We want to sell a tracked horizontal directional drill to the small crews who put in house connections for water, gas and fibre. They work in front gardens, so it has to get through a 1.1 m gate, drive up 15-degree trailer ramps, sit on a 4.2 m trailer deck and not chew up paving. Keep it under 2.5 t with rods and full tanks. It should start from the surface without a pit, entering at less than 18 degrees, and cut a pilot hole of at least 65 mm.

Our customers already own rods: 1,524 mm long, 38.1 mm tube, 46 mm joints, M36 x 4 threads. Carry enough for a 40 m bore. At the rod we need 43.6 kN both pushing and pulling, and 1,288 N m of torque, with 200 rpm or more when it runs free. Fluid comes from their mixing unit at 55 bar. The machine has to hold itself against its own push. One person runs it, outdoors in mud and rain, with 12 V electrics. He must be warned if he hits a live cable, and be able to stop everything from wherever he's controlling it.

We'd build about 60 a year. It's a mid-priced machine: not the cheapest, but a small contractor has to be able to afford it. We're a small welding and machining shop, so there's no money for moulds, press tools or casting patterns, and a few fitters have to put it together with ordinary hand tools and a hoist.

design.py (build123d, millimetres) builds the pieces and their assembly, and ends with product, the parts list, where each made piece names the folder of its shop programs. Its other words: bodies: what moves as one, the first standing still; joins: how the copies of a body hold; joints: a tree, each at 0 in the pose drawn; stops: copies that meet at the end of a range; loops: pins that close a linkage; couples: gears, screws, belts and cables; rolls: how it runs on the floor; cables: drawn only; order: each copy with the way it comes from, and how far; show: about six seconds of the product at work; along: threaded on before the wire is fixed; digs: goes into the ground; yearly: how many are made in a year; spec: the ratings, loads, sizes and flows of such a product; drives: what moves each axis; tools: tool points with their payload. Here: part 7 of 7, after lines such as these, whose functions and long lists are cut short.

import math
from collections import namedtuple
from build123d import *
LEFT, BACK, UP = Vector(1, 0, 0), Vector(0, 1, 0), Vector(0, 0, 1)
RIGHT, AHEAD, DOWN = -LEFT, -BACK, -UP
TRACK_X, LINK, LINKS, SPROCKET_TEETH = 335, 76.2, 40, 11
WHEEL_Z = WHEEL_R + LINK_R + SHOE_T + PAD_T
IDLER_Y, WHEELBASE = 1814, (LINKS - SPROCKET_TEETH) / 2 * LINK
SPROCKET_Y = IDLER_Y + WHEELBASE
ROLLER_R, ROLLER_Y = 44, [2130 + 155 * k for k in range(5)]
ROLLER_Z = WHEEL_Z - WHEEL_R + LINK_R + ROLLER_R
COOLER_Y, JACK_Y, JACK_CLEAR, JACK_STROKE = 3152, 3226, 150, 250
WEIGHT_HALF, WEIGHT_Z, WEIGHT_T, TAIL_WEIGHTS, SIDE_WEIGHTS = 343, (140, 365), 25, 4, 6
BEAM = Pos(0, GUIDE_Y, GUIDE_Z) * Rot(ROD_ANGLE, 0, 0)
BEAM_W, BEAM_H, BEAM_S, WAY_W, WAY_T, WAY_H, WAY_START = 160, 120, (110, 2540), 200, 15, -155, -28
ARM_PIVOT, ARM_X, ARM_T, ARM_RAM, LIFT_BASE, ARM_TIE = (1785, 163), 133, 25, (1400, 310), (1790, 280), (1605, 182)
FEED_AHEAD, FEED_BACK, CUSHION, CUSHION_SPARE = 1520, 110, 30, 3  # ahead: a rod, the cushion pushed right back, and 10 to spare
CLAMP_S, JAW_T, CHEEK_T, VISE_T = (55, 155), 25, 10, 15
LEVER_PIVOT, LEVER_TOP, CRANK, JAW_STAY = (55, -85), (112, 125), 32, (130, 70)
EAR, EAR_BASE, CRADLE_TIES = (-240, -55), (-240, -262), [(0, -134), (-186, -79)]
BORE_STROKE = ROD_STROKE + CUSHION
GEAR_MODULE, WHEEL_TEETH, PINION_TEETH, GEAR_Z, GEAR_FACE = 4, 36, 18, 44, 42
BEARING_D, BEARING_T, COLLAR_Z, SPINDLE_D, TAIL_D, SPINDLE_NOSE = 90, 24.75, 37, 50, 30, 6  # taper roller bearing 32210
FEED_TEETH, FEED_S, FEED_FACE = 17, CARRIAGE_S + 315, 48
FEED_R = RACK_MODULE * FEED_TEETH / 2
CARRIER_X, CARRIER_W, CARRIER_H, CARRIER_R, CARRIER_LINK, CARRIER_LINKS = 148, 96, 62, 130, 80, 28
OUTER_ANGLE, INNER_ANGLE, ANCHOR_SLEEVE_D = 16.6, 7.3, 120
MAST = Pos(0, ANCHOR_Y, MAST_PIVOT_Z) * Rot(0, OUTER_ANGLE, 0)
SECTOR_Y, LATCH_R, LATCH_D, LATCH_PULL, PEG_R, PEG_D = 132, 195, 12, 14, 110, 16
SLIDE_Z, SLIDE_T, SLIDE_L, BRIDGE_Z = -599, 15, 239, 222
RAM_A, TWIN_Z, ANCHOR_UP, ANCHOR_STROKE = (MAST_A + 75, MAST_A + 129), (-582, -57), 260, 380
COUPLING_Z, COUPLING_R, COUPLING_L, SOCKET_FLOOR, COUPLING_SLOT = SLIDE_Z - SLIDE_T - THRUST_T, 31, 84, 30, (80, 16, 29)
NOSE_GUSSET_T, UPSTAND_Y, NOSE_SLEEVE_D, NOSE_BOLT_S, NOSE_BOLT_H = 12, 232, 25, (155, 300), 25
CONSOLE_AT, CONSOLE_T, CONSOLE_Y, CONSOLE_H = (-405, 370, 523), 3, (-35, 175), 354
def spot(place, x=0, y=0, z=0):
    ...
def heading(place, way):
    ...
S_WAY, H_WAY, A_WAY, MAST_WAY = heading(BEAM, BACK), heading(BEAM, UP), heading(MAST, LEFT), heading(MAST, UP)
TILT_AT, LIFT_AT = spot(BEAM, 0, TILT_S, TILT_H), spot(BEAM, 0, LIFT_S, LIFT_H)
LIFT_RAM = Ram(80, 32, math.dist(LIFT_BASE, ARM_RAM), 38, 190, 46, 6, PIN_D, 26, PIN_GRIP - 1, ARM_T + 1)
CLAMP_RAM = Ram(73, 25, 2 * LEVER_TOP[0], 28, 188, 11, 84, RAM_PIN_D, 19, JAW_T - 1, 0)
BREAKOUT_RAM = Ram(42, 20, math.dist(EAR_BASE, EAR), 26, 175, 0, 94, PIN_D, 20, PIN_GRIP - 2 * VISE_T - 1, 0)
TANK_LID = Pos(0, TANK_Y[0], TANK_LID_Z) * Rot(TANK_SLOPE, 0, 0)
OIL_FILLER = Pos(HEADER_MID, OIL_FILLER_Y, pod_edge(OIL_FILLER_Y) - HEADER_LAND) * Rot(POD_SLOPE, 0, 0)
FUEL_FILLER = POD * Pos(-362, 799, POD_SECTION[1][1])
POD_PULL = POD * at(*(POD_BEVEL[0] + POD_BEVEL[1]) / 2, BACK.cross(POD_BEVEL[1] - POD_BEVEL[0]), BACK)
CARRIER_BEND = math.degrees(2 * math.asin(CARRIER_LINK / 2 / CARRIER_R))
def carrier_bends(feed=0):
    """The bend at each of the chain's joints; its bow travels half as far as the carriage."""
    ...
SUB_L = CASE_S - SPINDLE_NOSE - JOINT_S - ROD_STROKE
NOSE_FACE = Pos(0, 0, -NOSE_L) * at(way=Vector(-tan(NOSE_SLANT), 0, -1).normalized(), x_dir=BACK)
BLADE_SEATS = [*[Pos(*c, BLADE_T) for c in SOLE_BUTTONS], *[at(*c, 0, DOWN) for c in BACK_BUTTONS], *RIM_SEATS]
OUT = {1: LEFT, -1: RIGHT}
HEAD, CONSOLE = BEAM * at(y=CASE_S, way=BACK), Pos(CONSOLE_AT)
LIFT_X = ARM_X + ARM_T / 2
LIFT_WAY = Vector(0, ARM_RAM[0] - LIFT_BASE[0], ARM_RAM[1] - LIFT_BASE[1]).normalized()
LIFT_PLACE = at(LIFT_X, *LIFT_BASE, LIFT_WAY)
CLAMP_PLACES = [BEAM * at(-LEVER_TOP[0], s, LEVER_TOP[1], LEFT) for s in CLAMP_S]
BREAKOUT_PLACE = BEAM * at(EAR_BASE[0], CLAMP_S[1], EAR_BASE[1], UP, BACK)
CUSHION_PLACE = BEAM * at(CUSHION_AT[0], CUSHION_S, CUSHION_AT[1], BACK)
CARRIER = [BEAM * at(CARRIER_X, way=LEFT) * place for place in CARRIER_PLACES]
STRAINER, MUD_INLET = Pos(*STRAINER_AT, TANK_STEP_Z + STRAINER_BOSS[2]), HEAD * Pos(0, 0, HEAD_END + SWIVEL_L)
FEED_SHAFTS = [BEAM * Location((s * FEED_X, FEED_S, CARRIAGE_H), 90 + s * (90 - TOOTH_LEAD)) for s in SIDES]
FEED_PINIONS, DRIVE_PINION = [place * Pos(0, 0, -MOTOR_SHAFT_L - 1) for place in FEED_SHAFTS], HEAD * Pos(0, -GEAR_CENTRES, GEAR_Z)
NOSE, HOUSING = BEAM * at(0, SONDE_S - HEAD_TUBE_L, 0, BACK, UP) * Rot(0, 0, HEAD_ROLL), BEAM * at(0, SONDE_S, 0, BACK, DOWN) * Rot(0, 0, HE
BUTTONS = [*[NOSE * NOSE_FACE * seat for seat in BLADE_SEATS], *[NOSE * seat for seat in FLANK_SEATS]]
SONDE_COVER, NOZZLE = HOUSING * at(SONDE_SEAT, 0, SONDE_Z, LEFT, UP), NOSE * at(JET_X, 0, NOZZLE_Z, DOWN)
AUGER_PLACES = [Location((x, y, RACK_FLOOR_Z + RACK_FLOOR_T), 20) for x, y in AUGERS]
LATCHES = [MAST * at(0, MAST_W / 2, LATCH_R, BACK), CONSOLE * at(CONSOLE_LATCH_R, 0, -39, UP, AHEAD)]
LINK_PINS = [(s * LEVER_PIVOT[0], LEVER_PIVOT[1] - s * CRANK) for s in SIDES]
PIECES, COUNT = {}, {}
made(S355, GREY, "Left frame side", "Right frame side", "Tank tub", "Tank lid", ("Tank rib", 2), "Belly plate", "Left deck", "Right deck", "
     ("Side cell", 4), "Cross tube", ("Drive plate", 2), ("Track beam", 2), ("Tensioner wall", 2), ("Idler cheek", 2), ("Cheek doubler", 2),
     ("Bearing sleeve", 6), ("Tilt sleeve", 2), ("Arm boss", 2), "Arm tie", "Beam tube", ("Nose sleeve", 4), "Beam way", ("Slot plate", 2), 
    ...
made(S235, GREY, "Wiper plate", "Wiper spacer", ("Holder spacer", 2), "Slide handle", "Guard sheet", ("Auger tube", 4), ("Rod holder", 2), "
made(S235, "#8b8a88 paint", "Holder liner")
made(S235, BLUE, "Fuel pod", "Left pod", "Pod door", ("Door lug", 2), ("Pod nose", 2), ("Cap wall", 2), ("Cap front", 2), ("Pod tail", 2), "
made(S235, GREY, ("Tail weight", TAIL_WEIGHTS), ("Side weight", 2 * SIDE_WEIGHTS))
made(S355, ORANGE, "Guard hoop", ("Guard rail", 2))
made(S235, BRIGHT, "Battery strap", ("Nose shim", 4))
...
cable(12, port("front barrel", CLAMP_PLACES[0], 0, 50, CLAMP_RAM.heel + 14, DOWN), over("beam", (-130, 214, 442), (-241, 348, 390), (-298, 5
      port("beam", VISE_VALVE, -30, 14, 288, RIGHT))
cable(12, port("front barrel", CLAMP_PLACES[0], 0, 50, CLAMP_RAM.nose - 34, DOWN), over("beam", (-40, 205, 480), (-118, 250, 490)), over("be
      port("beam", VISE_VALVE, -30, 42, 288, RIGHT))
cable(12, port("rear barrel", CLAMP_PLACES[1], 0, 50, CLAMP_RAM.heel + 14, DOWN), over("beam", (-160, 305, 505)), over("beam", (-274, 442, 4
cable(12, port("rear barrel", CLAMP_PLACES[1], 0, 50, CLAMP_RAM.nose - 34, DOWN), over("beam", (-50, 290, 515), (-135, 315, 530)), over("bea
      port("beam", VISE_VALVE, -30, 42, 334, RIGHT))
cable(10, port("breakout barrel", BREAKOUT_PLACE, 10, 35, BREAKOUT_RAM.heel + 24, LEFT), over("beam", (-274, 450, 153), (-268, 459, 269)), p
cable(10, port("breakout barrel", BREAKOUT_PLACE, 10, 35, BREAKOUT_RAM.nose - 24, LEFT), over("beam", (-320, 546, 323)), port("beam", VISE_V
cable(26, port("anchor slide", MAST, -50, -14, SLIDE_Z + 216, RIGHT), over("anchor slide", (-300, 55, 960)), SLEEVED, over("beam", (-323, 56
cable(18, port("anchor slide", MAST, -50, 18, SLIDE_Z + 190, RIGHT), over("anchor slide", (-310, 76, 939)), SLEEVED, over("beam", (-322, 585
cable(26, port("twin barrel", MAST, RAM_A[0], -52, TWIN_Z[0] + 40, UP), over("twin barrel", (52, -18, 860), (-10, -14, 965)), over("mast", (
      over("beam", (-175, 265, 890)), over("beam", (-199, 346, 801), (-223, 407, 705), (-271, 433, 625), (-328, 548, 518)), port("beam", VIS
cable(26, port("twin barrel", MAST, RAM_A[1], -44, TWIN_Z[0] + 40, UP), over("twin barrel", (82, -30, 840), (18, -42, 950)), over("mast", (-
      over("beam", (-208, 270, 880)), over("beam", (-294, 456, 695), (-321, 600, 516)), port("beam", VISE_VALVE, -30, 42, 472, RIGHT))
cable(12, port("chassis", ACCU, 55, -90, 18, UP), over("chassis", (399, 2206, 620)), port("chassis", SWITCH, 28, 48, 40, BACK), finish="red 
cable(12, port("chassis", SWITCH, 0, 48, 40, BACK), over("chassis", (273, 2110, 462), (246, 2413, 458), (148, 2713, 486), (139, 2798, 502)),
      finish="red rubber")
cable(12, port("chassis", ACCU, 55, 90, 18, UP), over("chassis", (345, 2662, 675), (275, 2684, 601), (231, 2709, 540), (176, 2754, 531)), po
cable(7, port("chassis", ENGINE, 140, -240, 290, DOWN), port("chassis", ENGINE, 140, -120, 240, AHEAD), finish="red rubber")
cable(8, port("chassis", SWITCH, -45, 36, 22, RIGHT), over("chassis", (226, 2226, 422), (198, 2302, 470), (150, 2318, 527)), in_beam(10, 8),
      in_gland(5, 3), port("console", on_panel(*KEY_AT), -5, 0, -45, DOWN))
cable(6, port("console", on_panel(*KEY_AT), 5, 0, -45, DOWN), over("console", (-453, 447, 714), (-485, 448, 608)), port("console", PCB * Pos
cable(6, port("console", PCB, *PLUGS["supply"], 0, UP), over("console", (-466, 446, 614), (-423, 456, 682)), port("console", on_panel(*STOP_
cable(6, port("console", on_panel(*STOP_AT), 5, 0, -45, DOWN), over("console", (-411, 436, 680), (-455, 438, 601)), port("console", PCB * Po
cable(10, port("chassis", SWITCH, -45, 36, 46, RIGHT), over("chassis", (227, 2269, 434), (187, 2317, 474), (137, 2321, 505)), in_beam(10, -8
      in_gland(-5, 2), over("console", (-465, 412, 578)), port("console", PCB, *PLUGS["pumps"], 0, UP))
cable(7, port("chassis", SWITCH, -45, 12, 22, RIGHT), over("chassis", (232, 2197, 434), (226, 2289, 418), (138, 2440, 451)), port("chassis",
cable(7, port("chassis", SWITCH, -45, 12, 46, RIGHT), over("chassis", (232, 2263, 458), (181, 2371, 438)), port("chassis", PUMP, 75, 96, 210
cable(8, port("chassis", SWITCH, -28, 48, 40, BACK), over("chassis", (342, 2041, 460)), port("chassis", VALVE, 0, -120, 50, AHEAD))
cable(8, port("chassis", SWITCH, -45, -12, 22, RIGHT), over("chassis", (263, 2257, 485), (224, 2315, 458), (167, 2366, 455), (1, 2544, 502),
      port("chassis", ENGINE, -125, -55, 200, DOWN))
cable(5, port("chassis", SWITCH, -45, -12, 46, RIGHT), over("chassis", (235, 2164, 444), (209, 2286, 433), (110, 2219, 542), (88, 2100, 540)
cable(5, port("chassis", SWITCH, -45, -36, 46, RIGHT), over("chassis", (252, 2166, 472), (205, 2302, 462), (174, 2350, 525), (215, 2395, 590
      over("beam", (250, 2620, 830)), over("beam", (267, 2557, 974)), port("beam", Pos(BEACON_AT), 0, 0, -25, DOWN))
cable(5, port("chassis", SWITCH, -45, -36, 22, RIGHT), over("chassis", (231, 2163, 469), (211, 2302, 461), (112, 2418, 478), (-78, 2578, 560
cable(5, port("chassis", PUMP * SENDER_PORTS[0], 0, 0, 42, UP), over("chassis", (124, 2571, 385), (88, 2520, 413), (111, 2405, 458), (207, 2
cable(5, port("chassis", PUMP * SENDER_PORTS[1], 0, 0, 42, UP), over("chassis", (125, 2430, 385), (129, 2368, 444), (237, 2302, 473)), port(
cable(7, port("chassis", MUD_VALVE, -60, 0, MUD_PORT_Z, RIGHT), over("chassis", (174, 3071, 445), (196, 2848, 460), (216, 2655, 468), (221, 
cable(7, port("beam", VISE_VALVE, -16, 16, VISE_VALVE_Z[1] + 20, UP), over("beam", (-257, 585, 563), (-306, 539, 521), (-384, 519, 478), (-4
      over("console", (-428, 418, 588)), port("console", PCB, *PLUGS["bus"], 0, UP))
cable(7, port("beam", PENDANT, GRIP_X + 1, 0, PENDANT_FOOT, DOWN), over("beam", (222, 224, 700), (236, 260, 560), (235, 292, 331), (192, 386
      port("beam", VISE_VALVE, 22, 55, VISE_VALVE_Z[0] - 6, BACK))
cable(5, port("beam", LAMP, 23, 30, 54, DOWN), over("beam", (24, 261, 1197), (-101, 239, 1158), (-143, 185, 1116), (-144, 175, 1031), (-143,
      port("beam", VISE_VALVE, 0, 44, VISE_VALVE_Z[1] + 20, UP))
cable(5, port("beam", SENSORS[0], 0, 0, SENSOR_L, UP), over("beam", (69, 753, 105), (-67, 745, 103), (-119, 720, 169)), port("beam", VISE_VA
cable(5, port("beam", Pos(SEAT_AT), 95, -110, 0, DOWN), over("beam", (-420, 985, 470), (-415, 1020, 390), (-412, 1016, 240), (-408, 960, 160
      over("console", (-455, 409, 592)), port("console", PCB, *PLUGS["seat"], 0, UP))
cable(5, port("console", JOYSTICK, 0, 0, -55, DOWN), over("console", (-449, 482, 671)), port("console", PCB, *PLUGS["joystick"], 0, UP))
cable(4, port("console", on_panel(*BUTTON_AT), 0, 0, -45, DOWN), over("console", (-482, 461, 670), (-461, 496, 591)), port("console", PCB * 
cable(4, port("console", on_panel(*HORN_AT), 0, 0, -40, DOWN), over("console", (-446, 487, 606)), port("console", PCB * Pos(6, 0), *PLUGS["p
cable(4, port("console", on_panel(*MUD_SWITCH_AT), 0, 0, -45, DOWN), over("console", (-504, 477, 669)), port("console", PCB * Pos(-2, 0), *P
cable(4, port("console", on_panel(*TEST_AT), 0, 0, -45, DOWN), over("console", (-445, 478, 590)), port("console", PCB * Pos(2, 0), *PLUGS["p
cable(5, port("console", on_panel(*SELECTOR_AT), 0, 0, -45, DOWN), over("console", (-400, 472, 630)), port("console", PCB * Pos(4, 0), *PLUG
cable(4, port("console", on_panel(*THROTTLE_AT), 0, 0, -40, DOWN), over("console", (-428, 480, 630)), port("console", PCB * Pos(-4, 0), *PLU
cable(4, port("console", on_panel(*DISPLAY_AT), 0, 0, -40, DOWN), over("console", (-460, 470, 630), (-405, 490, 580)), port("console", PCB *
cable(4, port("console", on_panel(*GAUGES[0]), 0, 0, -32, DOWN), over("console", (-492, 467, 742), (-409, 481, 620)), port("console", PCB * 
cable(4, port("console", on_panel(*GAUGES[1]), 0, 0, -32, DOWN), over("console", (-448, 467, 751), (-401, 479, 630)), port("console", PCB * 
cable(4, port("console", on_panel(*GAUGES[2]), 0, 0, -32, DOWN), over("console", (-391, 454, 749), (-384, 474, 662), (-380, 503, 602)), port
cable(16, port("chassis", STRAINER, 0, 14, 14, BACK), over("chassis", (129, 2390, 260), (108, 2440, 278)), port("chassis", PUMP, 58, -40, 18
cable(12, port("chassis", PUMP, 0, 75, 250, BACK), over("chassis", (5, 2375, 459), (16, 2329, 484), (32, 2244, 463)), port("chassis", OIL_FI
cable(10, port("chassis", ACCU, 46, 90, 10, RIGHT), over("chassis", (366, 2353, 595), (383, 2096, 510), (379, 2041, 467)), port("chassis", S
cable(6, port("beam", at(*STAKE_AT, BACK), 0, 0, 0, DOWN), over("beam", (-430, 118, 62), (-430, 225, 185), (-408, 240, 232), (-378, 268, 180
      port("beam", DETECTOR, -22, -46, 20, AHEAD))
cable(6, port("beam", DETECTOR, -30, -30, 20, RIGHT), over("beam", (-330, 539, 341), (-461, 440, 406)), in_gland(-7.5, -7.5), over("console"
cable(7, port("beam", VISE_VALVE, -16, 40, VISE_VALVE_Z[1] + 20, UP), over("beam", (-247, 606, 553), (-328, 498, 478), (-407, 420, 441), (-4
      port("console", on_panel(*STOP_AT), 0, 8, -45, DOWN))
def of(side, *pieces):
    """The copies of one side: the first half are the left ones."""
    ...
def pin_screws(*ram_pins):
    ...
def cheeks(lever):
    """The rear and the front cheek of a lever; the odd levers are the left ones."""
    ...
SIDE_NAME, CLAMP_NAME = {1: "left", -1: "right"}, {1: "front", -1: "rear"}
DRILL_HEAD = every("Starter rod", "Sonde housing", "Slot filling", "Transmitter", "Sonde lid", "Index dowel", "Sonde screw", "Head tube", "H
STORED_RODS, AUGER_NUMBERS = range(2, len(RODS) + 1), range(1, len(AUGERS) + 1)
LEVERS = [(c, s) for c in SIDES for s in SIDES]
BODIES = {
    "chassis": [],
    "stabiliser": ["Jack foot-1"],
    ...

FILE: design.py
BODIES.update({f"carrier {k}": [link] for k, link in enumerate(every("Carrier link"), 1)})
for k, (side, name) in enumerate(SIDE_NAME.items(), 1):
    BODIES[f"{name} sprocket"] = of(side, "Travel hub", "Sprocket", "Sprocket screw")
    BODIES[f"{name} idler"] = [f"Idler-{k}"]
    BODIES.update({f"{name} roller {n}": [shell] for n, shell in enumerate(of(side, "Roller shell"), 1)})
    BODIES[f"{name} feed pinion"] = [f"Feed motor shaft-{k}", f"Feed pinion-{k}", f"Pinion screw-{k}"]
for k, name in enumerate(CLAMP_NAME.values(), 1):
    BODIES.update({f"{name} link": [f"Centring link-{k}"], f"{name} barrel": [f"Clamp barrel-{k}"], f"{name} rod": [f"Clamp rod-{k}"]})
for k, (c, s) in enumerate(LEVERS, 1):
    n = (k + 1) // 2
    own = [*run("Lever doubler", 2 * n - 1, 2 * n), f"Doubler pin-{n}", f"Jaw dowel-{n}"] if s > 0 else [f"Jaw pin-{n}", f"Ram pin-{len(LEVERS) + n}", *pin_screws(len(LEVERS) + n)]
    BODIES[f"{CLAMP_NAME[c]} {SIDE_NAME[s]} lever"] = [*cheeks(k), *run("Link shim", 2 * k - 1, 2 * k), *[f"{piece}-{k}" for piece in ("Jaw", "Jaw die", "Die screw", "Jaw screw", "Link dowel", "Ram pin")], *pin_screws(k), *own]


# ---- Joins

JOINS = []


def join(how, copy, *others):
    JOINS.extend([other, copy, how] for other in others)


def weld(copy, *others):
    join("weld", copy, *others)


for k, (side, name) in enumerate(SIDE_NAME.items(), 1):
    wall, deck_plate = f"{name.title()} frame side-1", f"{name.title()} deck-1"
    weld(wall, "Tank tub-1", "Tank lid-1", *every("Tank rib", "Belly plate", "Cross tube"), deck_plate, "Bumper-1", "Cooler shelf-1", *some("Shaft boss", k, k + 2), *of(side, "Engine bracket", "Side cell"))
    weld(*of(side, "Side cell"))
    weld(deck_plate, f"Cover lug-{k + 2}")
    weld(f"Drive plate-{k}", *of(side, "Side cell", "Track beam", "Cheek bridge"), *of(side, "Yoke rail")[2:])
    weld(f"Track beam-{k}", *of(side, "Tensioner wall", "Idler cheek", "Chain slide"))
    weld(f"Idler cheek-{k}", f"Cheek bridge-{k}", f"Cheek doubler-{k}", *of(side, "Yoke rail")[:2])
    weld(f"Yoke back-{k}", *of(side, "Yoke leg"))
    join("rests", f"Chain slide-{k}", f"Track chain-{k}")
    weld(("Left pod-1", "Fuel pod-1")[k - 1], f"Pod nose-{k}", f"Pod tail-{k}")
    weld(f"Cap wall-{k}", f"Pod nose-{k}", f"Cap front-{k}")
    weld(f"Lift arm-{k}", "Arm tie-1", f"Arm boss-{k}", f"Bearing sleeve-{k}")
    join("press", f"Tilt sleeve-{k}", f"Pivot bush-{12 + k}")
    weld(f"Nose gusset-{k}", "Tray-1", "Tray upstand-1")
    weld(f"Leg-{k}", "Tray-1", "Apex plate-1", f"Apex gusset-{k}")
    weld(f"Rod holder-{k}", f"Holder floor-{k}")
    weld(f"Cradle plate-{k}", *every("Cradle tie"))
for leg, dowel in zip(every("Yoke leg"), every("Yoke dowel")):
    join("press", leg, dowel)
for k in range(1, 7):
    join("press", f"Bearing sleeve-{k}", *run("Pivot bush", 2 * k - 1, 2 * k))
for k in STORED_RODS:
    for below in every("Holder floor") if k < 6 else [f"Drill rod-{k - 4}"]:
        join("rests", below, f"Drill rod-{k}")
for k in AUGER_NUMBERS:
    weld(f"Auger shaft-{k}", f"Auger point-{k}", f"Auger flight-{k}", f"Auger cap-{k}", f"Cross pin-{k}")
    weld(f"Auger cap-{k}", f"Auger collar-{k}")
    join("rests", "Auger floor-1", f"Auger point-{k}")
for k in range(1, len(LEVERS) + 1):
    join("press", f"Link dowel-{k}", *cheeks(k))
for k, dowel in enumerate(every("Jaw dowel")):
    join("press", dowel, *cheeks(2 * k + 1))
for cheek, doubler in zip(every("Left lever cheek"), every("Lever doubler")):
    weld(cheek, doubler)
weld("Tank tub-1", "Tank lid-1", "Lift lug-1", *every("Tank rib"))
weld("Tank lid-1", "Header cover-1", "Header wall-1", "Strainer boss-1")
weld("Header cover-1", "Right frame side-1", "Header wall-1", "Filler-1")
weld("Left frame side-1", "Cover lug-1")

weld("Left deck-1", "Cover lug-2", *every("Battery stop"))
weld("Pod door-1", *every("Door lug"))
weld("Fuel pod-1", "Fuel wall-1", "Filler-2")
for tank_wall in ("Fuel pod-1", "Pod nose-2", "Fuel wall-1"):
    weld(tank_wall, "Right deck-1", "Right frame side-1")
weld("Fuel wall-1", *every("Fuel outlet"))
weld("Engine hood-1", "Hood front-1", "Hood rear-1", "Hood baffle-1")
weld("Beam tube-1", *every("Nose sleeve", "Beam way", "Slot plate", "Tilt sleeve", "Holder arm", "Bracket lug", "Guard foot", "Seat arm", "Switch shelf", "Valve stand"))
weld("Beam way-1", *every("Vise plate", "Vise bulkhead"))
weld("Nose gusset-2", *every("Breakout lug"))
weld("Tray-1", *every("Outer sleeve", "Inner sleeve", "Tray rib", "Tray upstand", "Floor post", "Console post"))
weld("Apex plate-1", *every("Apex gusset"))
weld("Apex plate-2", "Sector plate-1", "Head stay-1")
weld("Bearing sleeve-5", "Sector plate-1", "Head stay-1")
weld("Auger floor-1", *every("Auger tube"))
weld("Holder post-1", "Holder arm-1", "Holder floor-1", "Lashing eye-1")
weld("Holder arm-1", "Lashing eye-1")
weld("Seat arm-1", "Lashing eye-2")
weld(f"Tail weight-{TAIL_WEIGHTS}", *every("Lashing ring"))
weld("Rod holder-1", "Gun ring-1")
weld("Rod holder-2", "Holder liner-1", "Beacon shelf-1")
weld("Holder bracket-1", "Holder floor-2")
weld("Guard hoop-1", *every("Guard rail", "Guard foot"))
weld("Seat socket-1", "Seat arm-1", "Socket nut-1")
weld("Seat post-1", "Seat plate-1")
weld("Seat arm-2", "Footboard-1")
weld("Guard sheet-1", "Footboard-1", *every("Guard foot", "Guard hoop"))
weld("Console post-1", "Bearing sleeve-6", "Latch body-2", "Stop peg-2")
weld("Carriage plate-1", *every("Guide block", "Carriage rib", "Carrier bracket"), *run("Bearing sleeve", 3, 4))
weld("Carriage rib-1", *some("Guide block", 1, 3))
weld("Carriage rib-2", *some("Guide block", 2, 4))
weld("Bearing sleeve-4", "Cushion lug-1")
weld("Mast tube-1", *every("Mast cap", "Front cheek", "Rear cheek", "Ram bridge"))
weld("Front cheek-1", "Ram bridge-1", "Mast pivot-1")
weld("Rear cheek-1", "Ram bridge-1", "Mast pivot-1", "Stop peg-1", "Latch body-1", "Latch boss-1")
weld("Slide sleeve-1", *every("Slide plate", "Slide gusset", "Slide handle"))
weld("Console body-1", *every("Console side", "Console front", "Console panel", "Console pivot", "Detent plate"))
weld("Head tube-1", "Sonde housing-1", "Head nose-1")
join("glue", "Console lid-1", "Lid gasket-1")
join("glue", "Sonde housing-1", *every("Slot filling"))
join("press", "Sonde lid-1", "Index dowel-1")
join("press", "Blade-1", *run("Carbide button", 1, len(BLADE_SEATS)))
join("press", "Head nose-1", *run("Carbide button", len(BLADE_SEATS) + 1, len(BUTTONS)))
for sheet, first, last in (("Engine hood-1", 1, 4), ("Left pod-1", 5, 5), ("Console front-1", 6, 8), ("Console panel-1", 9, 10)):
    join("press", sheet, *run("Clinch nut", first, last))
join("press", "Left deck-1", *every("Door pin"))
join("glue", "Pod door-1", "Pod pull-1")  # on bare metal; the turn screws clamp the pulls as well
join("glue", "Hood hatch-1", *run("Pod pull", 2, 3))
join("press", "Auger coupling-1", "Thrust ring-1")
join("clamp", "Earth stake-1", *every("Stake clip"))
join("press", "Beam way-1", *every("Rack dowel"))
join("press", "Gear case-1", *every("Case dowel"), "Bearing cup-1", "Front seal-1")
join("press", "Case cover-1", "Bearing cup-2", "Rear seal-1")
join("press", "Swivel housing-1", "Swivel seal-1")
join("press", "Spindle-1", *every("Bearing cone"), "Spindle gear-1")
join("glue", "Spindle-1", "Saver sub-1")  # locking compound on the thread, so that the rod comes undone first
join("magnet", "Leg-1", "Pendant-1")
join("rests", "Gun ring-1", "Grease gun head-1")


# ---- Joints

JOINTS, STOPS, LOOPS, COUPLES, DRIVES = [], [], [], [], []


def joint(kind, name, on, moves, where, axis, limits=None, stops=None, **more):
    """stops: the two copies that meet at the low end, then those at the high end if they differ."""
    JOINTS.append({"name": name, "type": kind, "on": on, "moves": moves, "at": where, "axis": axis, **({"range": limits} if limits else {}), **more})
    if stops:
        STOPS.extend({"joint": name, "at": end, "between": between} for end, between in zip(limits, (stops[:2], stops[-2:])))


def drive(name, fixed, moving, rated, peak, speed, brake=False):
    DRIVES.append({"joint": name, "by": [fixed, moving], "rated": rated, "peak": peak, "speed": speed, "brake": brake})


def cylinder(name, on, moves, where, axis, limits, barrel, piston, rated, peak, speed, holding_valve=True, stops=None):
    joint("slide", name, on, moves, where, axis, limits, stops or [piston, barrel])
    drive(name, barrel, piston, rated, peak, speed, holding_valve)


def loop(first, second, where, axis, **more):
    LOOPS.append({"between": [first, second], "at": where, "axis": axis, **more})


for k, (side, name) in enumerate(SIDE_NAME.items(), 1):
    joint("hinge", f"{name} track", "chassis", f"{name} sprocket", (side * TRACK_X, SPROCKET_Y, WHEEL_Z), LEFT)
    drive(f"{name} track", f"Travel motor-{k}", f"Travel hub-{k}", 2000, 2200, 280, True)
    joint("hinge", f"{name} idler", "chassis", f"{name} idler", (side * TRACK_X, IDLER_Y, WHEEL_Z), LEFT)
    COUPLES.append({"follows": f"{name} idler", "drive": f"{name} track", "between": [f"Idler-{k}", f"Sprocket-{k}"], "belt": f"Track chain-{k}"})
    for n, y in enumerate(ROLLER_Y, 1):
        joint("hinge", f"{name} roller {n}", "chassis", f"{name} roller {n}", (side * TRACK_X, y, ROLLER_Z), LEFT)
# The last 100 of the stabiliser's stroke lift the tail, and add 2 degrees to the rod line
cylinder("stabiliser", "chassis", "stabiliser", (0, JACK_Y, JACK_CLEAR), DOWN, (0, JACK_STROKE), "Jack barrel-1", "Jack foot-1", 45000, 62000, 60)

# The lift cylinder rocks the arm, whose shaft runs in the beam's slot plates: the rod line goes from 6 to 15 degrees
joint("hinge", "lift barrel", "chassis", "lift barrel", LIFT_PLACE.position, LEFT, (-25, 5))
cylinder("lift", "lift barrel", "lift rod", LIFT_PLACE.position, LIFT_WAY, (-LIFT_RAM.back, LIFT_RAM.out), "Lift barrel-1", "Lift rod-1", 52000, 58000, 15)
joint("hinge", "lift arm", "chassis", "lift arm", (0, *ARM_PIVOT), LEFT, (-23.4, 3))
joint("hinge", "tilt", "chassis", "beam", TILT_AT, LEFT, (-8, 1))
loop("lift rod", "lift arm", (LIFT_X, *ARM_RAM), LEFT)
loop("beam", "lift arm", LIFT_AT, LEFT, type="slot", along=S_WAY)

OPEN = {f"{name} clamp": CLAMP_RAM.out for name in CLAMP_NAME.values()}
joint("slide", "feed", "beam", "carriage", spot(BEAM, 0, FEED_S, WAY_H), S_WAY, (-FEED_AHEAD, FEED_BACK), ["Guide block-1", "Feed stop-1", "Guide block-3", "Feed stop-2"], after=OPEN)
drive("feed", "Feed motor-1", "Feed motor shaft-1", 53000, 55000, 650, True)
for k, (side, name) in enumerate(SIDE_NAME.items(), 1):
    joint("hinge", f"{name} feed pinion", "carriage", f"{name} feed pinion", FEED_SHAFTS[k - 1].position, H_WAY)
    COUPLES.append({"follows": f"{name} feed pinion", "drive": "feed", "ratio": side * math.degrees(1 / FEED_R), "between": [f"Feed pinion-{k}", "Rack-1"]})
for k, (place, bend) in enumerate(zip(CARRIER, carrier_bends()), 1):
    joint("hinge", f"carrier {k}", f"carrier {k - 1}" if k > 1 else "chassis", f"carrier {k}", place.position, LEFT, (-bend - (2 if k > 15 else 0.5), CARRIER_BEND + 1 - bend), limp=True)
loop(f"carrier {CARRIER_LINKS}", "carriage", CARRIER[-1].position, LEFT)
# Thrust and pullback go through the sleeves' ends; the cushion cylinder has stroke to spare at both
cylinder("cushion", "carriage", "rotary head", CUSHION_PLACE.position, S_WAY, (-CUSHION, CUSHION), "Cushion barrel-1", "Cushion rod-1", 9000, 12000, 80, False,
         ["Bar washer-1", "Bearing sleeve-3", "Case cover-1", "Bearing sleeve-3"])
joint("hinge", "spindle", "rotary head", "drill string", HEAD.position, -S_WAY)
drive("spindle", "Rotary motor-1", "Rotary motor shaft-1", 1288, 1491, 1380)
joint("hinge", "drive pinion", "rotary head", "drive pinion", DRIVE_PINION.position, -S_WAY)
COUPLES.append({"follows": "drive pinion", "drive": "spindle", "ratio": -WHEEL_TEETH / PINION_TEETH, "between": ["Drive pinion-1", "Spindle gear-1"]})

# The breakout cylinder turns the rear clamp's cradle about the rod; in each clamp one cylinder draws two levers together, and a link keeps them centred
joint("hinge", "cradle", "beam", "cradle", spot(BEAM, 0, CLAMP_S[1]), S_WAY, (0, 22.2))
joint("hinge", "breakout barrel", "beam", "breakout barrel", BREAKOUT_PLACE.position, S_WAY, (-2, 2))
cylinder("breakout", "breakout barrel", "breakout rod", BREAKOUT_PLACE.position, H_WAY, (0, BREAKOUT_RAM.out), "Breakout barrel-1", "Breakout rod-1", 8800, 9600, 60, False)
loop("breakout rod", "cradle", spot(BEAM, EAR[0], CLAMP_S[1], EAR[1]), S_WAY)
for k, (name, s, frame) in enumerate(zip(CLAMP_NAME.values(), CLAMP_S, ("beam", "cradle")), 1):
    left, right = f"{name} left lever", f"{name} right lever"
    for lever, side in ((left, 1), (right, -1)):
        joint("hinge", lever, frame, lever, spot(BEAM, side * LEVER_PIVOT[0], s, LEVER_PIVOT[1]), S_WAY * side, (-1, 13))
    joint("hinge", f"{name} link", left, f"{name} link", spot(BEAM, LINK_PINS[0][0], s, LINK_PINS[0][1]), S_WAY, (-15, 15))
    joint("hinge", f"{name} barrel", right, f"{name} barrel", CLAMP_PLACES[k - 1].position, S_WAY, (-1, 13))
    joint("slide", f"{name} clamp", f"{name} barrel", f"{name} rod", CLAMP_PLACES[k - 1].position, LEFT, (0, CLAMP_RAM.out), [f"Jaw die-{2 * k}", ("Starter rod-1", "Drill rod-1")[k - 1], f"Clamp rod-{k}", f"Clamp barrel-{k}"])
    drive(f"{name} clamp", f"Clamp barrel-{k}", f"Clamp rod-{k}", 40000, 50000, 85, True)
    loop(f"{name} link", right, spot(BEAM, LINK_PINS[1][0], s, LINK_PINS[1][1]), S_WAY)
    loop(f"{name} rod", left, spot(BEAM, LEVER_TOP[0], s, LEVER_TOP[1]), S_WAY)

# The mast is swung by hand over each of the four sleeves, and latched there. The anchors are set, and drawn, with no rod ahead of the vise
joint("hinge", "mast swing", "beam", "mast", MAST.position, BACK, (-2 * OUTER_ANGLE, 0), ["Stop peg-1", "Sector plate-1"], after={"mast latch": LATCH_PULL}, holds_by=["Latch pin-1", "Sector plate-1"])
joint("slide", "mast latch", "mast", "mast latch", LATCHES[0].position, AHEAD, (0, LATCH_PULL), ["Latch pin-1", "Latch body-1"], holds_by=["Latch pin-1", "Latch body-1"])
cylinder("anchor lift", "mast", "twin barrel", spot(MAST, RAM_A[1]), MAST_WAY, (ANCHOR_UP - ANCHOR_STROKE, ANCHOR_UP), "Twin barrel-1", "Upper rod-1", 12000, 15000, 100)
cylinder("anchor feed", "twin barrel", "anchor slide", spot(MAST, RAM_A[0]), -MAST_WAY, (0, ANCHOR_STROKE), "Twin barrel-1", "Lower rod-1", 12000, 15000, 100)
joint("hinge", "anchor rotation", "anchor slide", "auger coupling", spot(MAST, z=SLIDE_Z), -MAST_WAY)
drive("anchor rotation", "Anchor motor-1", "Anchor shaft-1", 550, 600, 360)
joint("hinge", "console swing", "beam", "console", CONSOLE_AT, UP, (-90, 0), ["Stop peg-2", "Detent plate-1"], after={"console latch": LATCH_PULL}, holds_by=["Latch pin-2", "Detent plate-1"])
joint("slide", "console latch", "beam", "console latch", LATCHES[1].position, DOWN, (0, LATCH_PULL), ["Latch pin-2", "Latch body-2"], holds_by=["Latch pin-2", "Latch body-2"])


# ---- Order of assembly

def put(copies, way=UP, travel=300):
    """One step; several copies in it go in together."""
    return [{"put": [copies] if isinstance(copies, str) else copies, "from": way, "travel": travel}]


def one_by_one(copies, way=UP, travel=300):
    return [step for copy in copies for step in put(copy, way, travel)]


def by_path(copies, *moves):
    return [{"put": [copies] if isinstance(copies, str) else copies, "path": list(moves)}]


def from_sides(left, right, travel=300):
    return put(left, LEFT, travel) + put(right, RIGHT, travel)


def group(name, first, *steps):
    return [{"group": name, "steps": [{"put": [first] if isinstance(first, str) else first}, *[step for part in steps for step in part]]}]


def built(name, way, travel, first, *steps):
    """A group that is built aside and then put in."""
    return group(name, first, *steps) + put("@" + name, way, travel)


def bushed(k, way):
    return put(f"Pivot bush-{2 * k - 1}", -way, 50) + put(f"Pivot bush-{2 * k}", way, 50)


def track_frame(side, k):
    rails = of(side, "Yoke rail")
    return built(f"track frame {k}", OUT[side], 200, f"Drive plate-{k}", put(rails[2:], OUT[side]), put(f"Track beam-{k}", OUT[side]), put(f"Tensioner wall-{k}", BACK, 600),
                 put(f"Idler cheek-{k}", OUT[side]), put(f"Cheek doubler-{k}", OUT[side]), put(rails[:2], AHEAD), put(f"Cheek bridge-{k}"), put(f"Chain slide-{k}"))


def running_gear(side, k):
    steps = put(of(side, "Travel motor", "Travel hub"), OUT[side]) + by_path(of(side, "Drive bolt"), OUT[-side] * 88, UP * 500) + put(f"Sprocket-{k}", OUT[side]) + put(of(side, "Sprocket screw"), OUT[side], 50)
    for axle, shell in zip(of(side, "Roller axle"), of(side, "Roller shell")):
        steps += put([axle, shell], DOWN, 120)
    return steps + put(of(side, "Roller bolt"), OUT[side], 180)


def track(side, k):
    steps = built(f"idler {k}", AHEAD, 700, f"Yoke back-{k}", put(of(side, "Yoke leg"), AHEAD), put(f"Recoil spring-{k}", BACK), put(f"Tensioner-{k}", BACK), put(f"Recoil nut-{k}", AHEAD),
                  put([f"Idler-{k}", f"Idler axle-{k}"], AHEAD), put(of(side, "Yoke dowel"), UP, 90))
    return steps + [{"put": [f"Track chain-{k}"], "in_place": "opened"}] + put(of(side, "Track shoe", "Track pad"), OUT[side])


def lever(k):
    (rear, front), n = cheeks(k), (k + 1) // 2
    die = put(f"Jaw die-{k}", OUT[-LEVERS[k - 1][1]], 40) + put(f"Die screw-{k}", H_WAY, 30)
    if k % 2:
        return group(f"lever {k}", f"Jaw-{k}", die, put(f"Jaw dowel-{n}", S_WAY, 60), built(f"rear cheek {n}", S_WAY, 60, rear, put(f"Lever doubler-{k}", S_WAY, 30)),
                     built(f"front cheek {n}", -S_WAY, 60, front, put(f"Lever doubler-{k + 1}", -S_WAY, 30)), put(f"Doubler pin-{n}", S_WAY), put(f"Jaw screw-{k}", -S_WAY))
    stay = len(LEVERS) + n
    return group(f"lever {k}", f"Jaw-{k}", die, put(rear, S_WAY), put(front, -S_WAY), put([f"Jaw pin-{n}", f"Ram pin-{stay}"], S_WAY), put([f"Jaw screw-{k}", *pin_screws(stay)], -S_WAY))


def buttons(first, last):
    return [step for k in range(first, last + 1) for step in put(f"Carbide button-{k}", heading(BUTTONS[k - 1], UP), 20)]


def cap(k):
    return put(f"Cap wall-{k}", AHEAD, 100) + put(f"Cap front-{k}", AHEAD, 100)


def clamp(k):
    a, b = 2 * k - 1, 2 * k
    return group(f"clamp {k}", f"Centring link-{k}", lever(a), put(f"@lever {a}", LEFT), lever(b), put(f"@lever {b}", RIGHT), put(run("Link shim", 2 * a - 1, 2 * b), -H_WAY), put(some("Link dowel", a, b), S_WAY),
                 put([f"Clamp barrel-{k}", f"Clamp rod-{k}"], H_WAY), put(some("Ram pin", a, b), S_WAY), put(pin_screws(a, b), -S_WAY))


def motor_with_pinion(name, motor, shaft, pinion, screw, place):
    return group(name, [motor, shaft], put(pinion, heading(place, DOWN), 100), put(screw, heading(place, RIGHT), 40))


LID_WAY, FACE_WAY, PULL_WAY, SONDE_WAY = [heading(place, UP) for place in (TANK_LID, NOSE * NOSE_FACE, POD_PULL, SONDE_COVER)]
FRAME_STEPS = [
    {"put": ["Tank tub-1"]}, *put("Lift lug-1", AHEAD), *put(every("Tank rib"), BACK, 100), *put("Left frame side-1", LEFT), *put("Cross tube-1", UP, 500), *put("Right frame side-1", RIGHT),
    *put("Belly plate-1", DOWN), *put("Tank lid-1", UP, 500), *one_by_one(["Header cover-1", "Header wall-1"], UP, 500), *put("Filler-1", heading(OIL_FILLER, UP)), *put("Strainer boss-1", UP, 500),
    *from_sides("Left deck-1", "Right deck-1"), *put("Bumper-1", BACK), *put(every("Engine bracket", "Cooler shelf", "Cover lug", "Battery stop")),
    *from_sides([*some("Shaft boss", 1, 3), "Side cell-1"], [*some("Shaft boss", 2, 4), "Side cell-3"]), *from_sides("Side cell-2", "Side cell-4"), *track_frame(1, 1), *track_frame(-1, 2),
    *built("fuel tank", RIGHT, 300, "Fuel pod-1", put("Pod nose-2", AHEAD), cap(2), put("Pod tail-2", BACK), put("Fuel wall-1", DOWN), put(every("Fuel outlet"), BACK), put("Filler-2", heading(FUEL_FILLER, UP))),
    *one_by_one(["Hatch gasket-1", "Tank hatch-1", "Return filter-1"], LID_WAY), *put(every("Tank bolt"), LID_WAY, 40), *put(every("Suction strainer", "Strainer ring"), UP, 500),
    *put(run("Plug ring", 3, 4), DOWN, 30), *put(run("Oil plug", 3, 4), DOWN, 30), *put(every("Door pin")),
    *put(["Lift barrel-1", "Lift rod-1"], AHEAD), *put("Pivot pin-7", RIGHT, 90), *put("Pin screw-7", LEFT),
    *group("lift arm", "Arm tie-1", from_sides(*every("Lift arm")), from_sides(*every("Arm boss")), from_sides("Bearing sleeve-1", "Bearing sleeve-2"), by_path("Pivot bush-2", RIGHT * 50, UP * 100), by_path("Pivot bush-4", LEFT * 50, UP * 100),
           from_sides("Pivot bush-1", "Pivot bush-3")), *put("@lift arm", DOWN),
    *put("Frame shaft-1", LEFT, 460), *put("Shaft keeper-1", LEFT), *put(["Shaft bolt-5", "Keeper bolt-1"], LEFT),
    *put("Pivot pin-8", RIGHT, 90), *put("Pin screw-8", LEFT),
    *running_gear(1, 1), *running_gear(-1, 2), *track(1, 1), *track(-1, 2),
]
POWER_STEPS = [
    *put("Window grommet-1", LEFT, 20), *put(every("Engine mount")),
    *built("power pack", UP, 700, "Engine-1", put("Tandem pump-1", AHEAD), put(every("Pump screw"), AHEAD, 40), put("Gear pump-1", AHEAD), put(every("Gear pump screw"), AHEAD, 40),
           put(every("Pressure transducer"), LEFT, 40)),
    *put(every("Engine bolt"), UP, 40), *by_path("Cooler-1", BACK * 35, UP * 500), *put(every("Cooler bolt"), DOWN), *put(["Jack barrel-1", "Jack foot-1"], DOWN, 450), *put(every("Jack bolt"), BACK),
    *put(every("Air filter", "Silencer", "Main valve", "Main switch", "Mud valve")), *put([*run("Deck bolt", 1, 8), *run("Deck bolt", 11, 12)], UP, 40), *put("Mud coupling-1", BACK),
    *built("counterweight", BACK, 300, "Tail weight-1", one_by_one(every("Tail weight")[1:], BACK), put(every("Lashing ring"), BACK), one_by_one(every("Side weight"), AHEAD), put(every("Tie bolt"), BACK), put(every("Tie nut"), AHEAD)),
    *put(every("Weight bolt"), BACK),
]
BEAM_STEPS = [
    *put(every("Nose sleeve"), LEFT), *put("Beam way-1", H_WAY), *put(every("Slot plate"), -H_WAY), *from_sides(["Tilt sleeve-1", "Holder arm-1", "Bracket lug-1", "Switch shelf-1"], ["Tilt sleeve-2", "Switch shelf-2", *every("Seat arm", "Guard foot", "Valve stand")]),
    *put(every("Vise plate", "Vise bulkhead"), H_WAY), *put(["Seat socket-1", "Footboard-1"]), *put("Socket nut-1", LEFT, 40),
    *built("guard", H_WAY, 300, "Guard hoop-1", put(every("Guard rail"), RIGHT)), *put("Guard sheet-1", UP, 450),
    *built("front holder", LEFT, 300, "Rod holder-1", put("Holder floor-1", S_WAY), put("Gun ring-1", AHEAD), put("Holder post-1", -H_WAY)), *put(every("Lashing eye"), -H_WAY),
    *from_sides(["Pivot bush-13", "Beam grommet-1"], ["Pivot bush-14", "Beam grommet-2"], 30),
    *put("Rack-1", H_WAY), *put(every("Rack screw"), H_WAY), *put(every("Rack dowel"), H_WAY), *put("Feed stop-1", H_WAY), *put(run("Stop washer", 1, 4), H_WAY), *put(run("Stop screw", 1, 4), H_WAY), *put(every("Proximity switch"), -H_WAY, 60),
]
VISE_STEPS = [
    *clamp(1), *put("@clamp 1", H_WAY, 400), *by_path(some("Pivot pin", 1, 2), S_WAY * 80, H_WAY * 400), *put(some("Pin screw", 1, 2), -S_WAY, 40),
    *one_by_one(["Guide bush-1", "Guide plate-1"], -S_WAY, 60), *put(run("Guide bolt", 1, 3), -S_WAY, 40), *by_path("Rod guide-1", S_WAY * 20, H_WAY * 400), *put(run("Guide bolt", 4, 6), S_WAY, 40),
    *one_by_one(["Wiper spacer-1", "Wiper plate-1", "Wiper stay-1"], -S_WAY, 100), *by_path("Wiper bolt-1", H_WAY * 22, LEFT * 150), *by_path("Wiper bolt-2", H_WAY * 22, RIGHT * 150),
    *group("cradle", "Cradle plate-1", put(every("Cradle tie"), S_WAY), put("Cradle plate-2", S_WAY), clamp(2), put("@clamp 2", H_WAY, 400), put(some("Pivot pin", 3, 4), S_WAY), put(some("Pin screw", 3, 4), -S_WAY)),
    *by_path("@cradle", S_WAY * 14.5, H_WAY * 400), *put("Rear journal-1", S_WAY, 80), *put(run("Guide bolt", 7, 9), S_WAY, 40),
    *built("A-frame", -S_WAY, 500, "Tray-1", put(every("Nose gusset", "Outer sleeve", "Inner sleeve", "Tray rib", "Floor post", "Leg")), put("Tray upstand-1"), put(every("Breakout lug"), RIGHT), put("Console post-1"),
           put(["Apex plate-1", "Bearing sleeve-6"]), from_sides(["Apex gusset-1", "Latch body-2", "Latch pin-2"], "Apex gusset-2"), put("Stop peg-2"), bushed(6, UP)),
    *by_path(run("Nose shim", 1, 2), S_WAY * (NOSE_BOLT_S[1] - NOSE_BOLT_S[0]), -H_WAY * 200), *put(run("Nose shim", 3, 4), -H_WAY, 200),
    *put(every("Nose bolt"), LEFT), *by_path(run("Nose nut", 1, 2), RIGHT * 184, UP * 1200), *put(run("Nose nut", 3, 4), RIGHT, 400),
    *put(["Breakout barrel-1", "Breakout rod-1"], H_WAY, 250), *put(some("Pivot pin", 5, 6), S_WAY, 90), *put(some("Pin screw", 5, 6), -S_WAY, 40),
]
HEAD_STEPS = [
    *one_by_one(["Front seal-1", "Bearing cup-1"], S_WAY), *put(every("Case dowel"), S_WAY),
    *built("spindle", S_WAY, 300, "Spindle-1", put("Bearing cone-1", -S_WAY), put("Spindle key-1", LEFT), one_by_one(["Spindle gear-1", "Bearing cone-2"], S_WAY)),
    *built("cover", S_WAY, 300, "Case cover-1", one_by_one(["Rear seal-1", "Bearing shim-1", "Bearing cup-2"], -S_WAY)), *put(every("Case screw"), S_WAY),
    *motor_with_pinion("rotary motor", "Rotary motor-1", "Rotary motor shaft-1", "Drive pinion-1", "Pinion screw-3", DRIVE_PINION), *put("@rotary motor", S_WAY), *put(run("Motor screw", 5, 6), S_WAY),
    *built("swivel", S_WAY, 300, "Swivel housing-1", one_by_one(["Swivel seal-1", "Lantern ring-1"], -S_WAY)), *put(every("Swivel screw", "Hose fitting", "Fitting ring"), S_WAY),
    *put(every("Cushion bar"), S_WAY), *put([*every("Bar bolt"), *run("Plug ring", 1, 2)], -S_WAY), *put(run("Oil plug", 1, 2), -S_WAY), *put("Saver sub-1", -S_WAY),
]
CARRIAGE_STEPS = [
    *group("carriage", "Carriage plate-1", put(every("Guide block"), -H_WAY), put(every("Carriage rib"), -H_WAY), put([*run("Bearing sleeve", 3, 4), "Carrier bracket-1"], H_WAY), put("Cushion lug-1", H_WAY), bushed(3, S_WAY), bushed(4, S_WAY),
           put(some("Guide liner", 1, 3), RIGHT, 40), put(some("Guide liner", 2, 4), LEFT, 40), from_sides(some("Liner screw", 1, 2, 5, 6), some("Liner screw", 3, 4, 7, 8)),
           built("rotary head", -S_WAY, 300, "Gear case-1", HEAD_STEPS), put(every("Bar washer"), S_WAY, 40), put(every("Bar screw"), S_WAY, 40), put(["Cushion barrel-1", "Cushion rod-1"], S_WAY)),
    *put("@carriage", S_WAY, 1000), *put("Feed stop-2", H_WAY), *put(run("Stop washer", 5, 8), H_WAY), *put(run("Stop screw", 5, 8), H_WAY),
    *[step for k in (1, 2) for step in (*motor_with_pinion(f"feed motor {k}", f"Feed motor-{k}", f"Feed motor shaft-{k}", f"Feed pinion-{k}", f"Pinion screw-{k}", FEED_PINIONS[k - 1]),
                                        *put(f"@feed motor {k}", H_WAY))], *put(run("Motor screw", 1, 4), H_WAY),
]
COVER_STEPS = [
    *put("Battery-1"), *put("Battery strap-1"), *put(run("Deck bolt", 9, 10), UP, 30),
    *built("left pod", Vector(3, 0, 4), 400, "Left pod-1", put("Pod nose-1", AHEAD), cap(1), put("Pod tail-1", BACK), put("Clinch nut-5", -PULL_WAY, 30)), *put("Cover bolt-1", AHEAD, 30), *put("Cover bolt-2", BACK),
    *group("rear holder", "Rod holder-2", put("Holder floor-2", -S_WAY), put("Holder liner-1", -S_WAY), put("Beacon shelf-1", BACK), put("Holder bracket-1", -H_WAY), put(every("Beacon pole", "Beacon lens")), put("Beacon nut-1", DOWN, 20)),
    *by_path("@rear holder", S_WAY * 185, H_WAY * 400), *put(every("Bracket bolt"), S_WAY, 40),
    *built("hood", UP, 700, "Engine hood-1", put(run("Clinch nut", 1, 4), -H_WAY, 30), put("Hood baffle-1", DOWN, 600), put("Hood front-1", AHEAD), put("Hood rear-1", BACK), put(every("Extinguisher", "Extinguisher valve"), LEFT), put(every("Extinguisher bolt"), RIGHT, 30)),
    *from_sides("Cover bolt-3", "Cover bolt-4"), *put(run("Cover bolt", 5, 6), BACK), *put(["Fixed end-1", "Moving end-1"], H_WAY, 100), *put(every("Carrier screw"), H_WAY, 100),
    *[{"put": [link], "in_place": "opened"} for link in every("Carrier link")],
]
MAST_STEPS = [
    *built("mast head", UP, 100, "Apex plate-2", put(["Sector plate-1", "Head stay-1"]), put("Bearing sleeve-5", BACK), bushed(5, BACK), put("Sector strip-1", AHEAD), put(every("Strip bolt"), AHEAD, 30)),
    *put(every("Apex bolt"), UP, 50), *put(every("Apex nut"), DOWN, 20), *put("Work lamp-1", BACK, 100), *put("Lamp bolt-1", BACK, 30),
    *built("mast", AHEAD, 300, "Mast tube-1", put("Mast cap-1", MAST_WAY), put("Mast cap-2", -MAST_WAY), put("Ram bridge-1", A_WAY), put("Rear cheek-1", BACK), put(["Stop peg-1", "Latch boss-1"], BACK), put(["Latch body-1", "Latch pin-1"], AHEAD),
           put("Front cheek-1", AHEAD), put("Mast pivot-1", AHEAD), put(["Twin barrel-1", "Upper rod-1", "Lower rod-1"], -MAST_WAY), put("Rod nut-1", MAST_WAY),
           built("anchor slide", -MAST_WAY, 650, "Slide plate-1", put("Slide sleeve-1", MAST_WAY), put(["Slide gusset-1", "Slide handle-1"], AHEAD), put(["Anchor motor-1", "Anchor shaft-1"], MAST_WAY),
                 put(every("Anchor screw"), -MAST_WAY),
                 # The thrust bearing is pressed on by its shaft washer while the coupling stands on its flange; the two then slide onto the motor's shaft
                 built("auger coupling", -MAST_WAY, 300, "Auger coupling-1", put(["Thrust race-1", "Thrust ring-1"], MAST_WAY)), one_by_one(every("Coupling washer", "Coupling screw"), -MAST_WAY),
                 put(every("Grease nipple"), BACK, 30)), put("Rod nut-2", -MAST_WAY)),
    *put("End washer-3", BACK), *put("Shaft bolt-3", BACK),
]
OPERATOR_STEPS = [
    *put("Vise valve-1"), *put(every("Valve bolt"), AHEAD, 30), *put("Strike detector-1", AHEAD, 60), *put(every("Detector bolt"), AHEAD, 30),
    *built("seat", UP, 300, "Seat post-1", one_by_one(["Seat plate-1", "Seat-1"]), put(every("Seat bolt"), DOWN, 40)), *put("Socket screw-1", LEFT, 40),
    *put(every("Stake clip"), RIGHT, 100), *by_path(every("Clip bolt"), UP * 45, RIGHT * 100), *by_path("Earth stake-1", UP * 40, RIGHT * 100),
    *built("console", UP, 400, "Console body-1", put("Console side-1", LEFT), built("front wall", AHEAD, 300, "Console front-1", put(run("Clinch nut", 6, 8), BACK, 30)),
           built("panel", BACK, 300, "Console panel-1", put(run("Clinch nut", 9, 10), AHEAD, 30)), put("Detent plate-1", DOWN), put("Console pivot-1", UP, 500),
           put("Cable gland-1", DOWN), put("Gland nut-1", UP, 400), put(every("Board spacer"), UP, 400), put("Controller board-1", UP, 400), put(every("Board screw"), UP, 400),
           put(every("Gauge", "Display", "Stop button", "Key switch", "Vise button", "Strike alarm", "Test button", "Mode selector", "Mud switch", "Throttle knob"), BACK),
           by_path(every("Gauge nut", "Button nut"), AHEAD * 60, UP * 300), put("Knee mat-1", AHEAD), put(every("Mat bolt"), AHEAD),
           built("console lid", UP, 100, "Console lid-1", put("Joystick-1"), put(["Joystick nut-1", "Lid gasket-1"], DOWN)), put("Lid bolt-1", AHEAD), put(run("Lid bolt", 2, 3), BACK)),
    *put("End washer-4", DOWN, 100), *put("Shaft bolt-4", DOWN, 100), *put(every("Pendant", "Pendant panel"), LEFT, 130), *put(every("Grease gun head", "Grease gun barrel")),
]
TOOL_STEPS = [
    *put("Rod buffer-1", S_WAY, 100), *put(every("Buffer bolt"), -S_WAY, 30), *put(every("Buffer nut"), S_WAY, 30), *put("Drill rod-1", -S_WAY, 1700),
    *built("drill head", -S_WAY, 400, "Head tube-1", put("Head nose-1", -S_WAY), put("Sonde housing-1", S_WAY), [{"put": every("Slot filling"), "in_place": "poured"}], put("Starter rod-1", S_WAY), put("Transmitter-1", SONDE_WAY, 50),
           built("sonde lid", SONDE_WAY, 50, "Sonde lid-1", put("Index dowel-1", SONDE_WAY, 30)), put(every("Sonde screw"), SONDE_WAY, 30), put("Jet nozzle-1", -S_WAY, 80), buttons(len(BLADE_SEATS) + 1, len(BUTTONS)),
           built("blade", FACE_WAY, 50, "Blade-1", buttons(1, len(BLADE_SEATS))), put(every("Blade screw"), FACE_WAY, 40)),
    *[step for k in STORED_RODS for step in built(f"rod {k}", H_WAY, 450, f"Drill rod-{k}", put(f"Thread protector-{k - 1}", -S_WAY, 60))],
    *put(every("Holder spacer"), H_WAY, 100), *put(every("Holder washer"), LEFT), *put(every("Holder bolt"), LEFT), *put(every("Holder nut"), RIGHT, 20),
    *built("auger stand", UP, 100, "Auger floor-1", put(every("Auger tube"), UP, 450)), *put(every("Floor bolt"), UP, 500),
    *[step for k in AUGER_NUMBERS for step in built(f"auger {k}", UP, 900, f"Auger shaft-{k}", put(f"Auger point-{k}", DOWN), put(f"Auger flight-{k}", DOWN, 700),
                                                   built(f"collar {k}", UP, 300, f"Auger collar-{k}", put(f"Auger cap-{k}")), put(f"Cross pin-{k}", heading(AUGER_PLACES[k - 1], LEFT), 60))],
]
# Door and hatch come off the finished machine by hand
SERVICE_STEPS = [
    *group("pod door", "Pod door-1", put(every("Door lug"), RIGHT, 60), put("Pod pull-1", PULL_WAY, 30)), *by_path("@pod door", UP * 14, LEFT * 300), *put("Pull screw-1", PULL_WAY, 30),
    *built("hood hatch", H_WAY, 100, "Hood hatch-1", put(run("Pod pull", 2, 3), H_WAY, 30)), *put(run("Pull screw", 2, 3), H_WAY, 30),
]
ORDER = [*FRAME_STEPS, *POWER_STEPS, *built("beam", UP, 800, "Beam tube-1", BEAM_STEPS, VISE_STEPS, CARRIAGE_STEPS),
         *put("Frame shaft-2", LEFT, 460), *put("Shaft keeper-2", LEFT), *put(["Shaft bolt-6", "Keeper bolt-2"], LEFT),
         *put("Lift shaft-1", LEFT, 400), *from_sides("End washer-1", "End washer-2"), *from_sides("Shaft bolt-1", "Shaft bolt-2"), *COVER_STEPS, *MAST_STEPS, *OPERATOR_STEPS, *TOOL_STEPS, *SERVICE_STEPS]


def rolled(travel):
    return {f"carrier {k}": bend - drawn for k, (bend, drawn) in enumerate(zip(carrier_bends(travel), carrier_bends()), 1) if k not in (1, 20)}


def boring(feed):
    """The thrust pushes the cushion back, and the feed makes up for it."""
    return {"move": {"feed": -feed, "cushion": CUSHION, "spindle": 1800 * feed / BORE_STROKE, **rolled(-feed)}, "seconds": 0.25, "steady": True}


def plain(value):
    """Vectors and tuples as lists."""
    if isinstance(value, dict):
        return {key: plain(v) for key, v in value.items()}
    return [plain(v) for v in value] if isinstance(value, (list, tuple, Vector)) else value

product = plain({
    "name": "Tracked horizontal directional drill",
    "yearly": 60,
    "pieces": PIECES,
    "bodies": BODIES,
    "joins": JOINS,
    "joints": JOINTS,
    "stops": STOPS,
    "loops": LOOPS,
    "couples": COUPLES,
    "drives": DRIVES,
    "cables": CABLES,
    "rolls": {"along": AHEAD, "wheels": []},
    # The payloads are one rod and one auger; the working forces stand under "drives" and "loads"
    "tools": [{"on": "Saver sub-1", "at": spot(HEAD, z=-SPINDLE_NOSE - SUB_L), "payload_kg": 10}, {"on": "Auger coupling-1", "at": spot(MAST, z=COUPLING_Z - COUPLING_L), "payload_kg": 10}],
    "digs": [*DRILL_HEAD, "Drill rod-1"],
    "order": ORDER,
    "show": [  # it drives with the carriage as drawn; the real one must first go back 40 or more, until the rear switch sees it
        {"move": {"lift": -30, "feed": 0, **rolled(40)}, "seconds": 0.8},
        {"move": {"roll": 400, "left track": 170, "right track": 170}, "seconds": 1, "steady": True},
        {"move": {"lift": 0, "stabiliser": JACK_CLEAR, **rolled(0)}, "seconds": 0.8},
        {"move": {"anchor lift": ANCHOR_UP}, "seconds": 0.6},
        {"move": {"anchor lift": -95, "anchor feed": ANCHOR_STROKE, "anchor rotation": 2640, **OPEN}, "seconds": 1.2},
        *[boring(feed) for feed in (*range(2 * CARRIER_LINK, BORE_STROKE, 2 * CARRIER_LINK), BORE_STROKE)],
        {"move": {"front clamp": 0, "rear clamp": 0}, "seconds": 0.4},
        {"move": {"breakout": BREAKOUT_RAM.out, "spindle": 1778}, "seconds": 0.5},
    ],
    "spec": {"grams": 1910000, "volts": 12, "loads": [{"joint": "spindle", "newton_metres": 1288}, {"on": "Saver sub-1", "newtons": 43600, "way": -S_WAY}, {"in": "Swivel housing-1", "bar": 55}],
             "flows": [{"of": "water", "bar": 55, "in": spot(MUD_INLET, z=25), "out": spot(NOZZLE, z=4), "bore": 4.5}]},
})
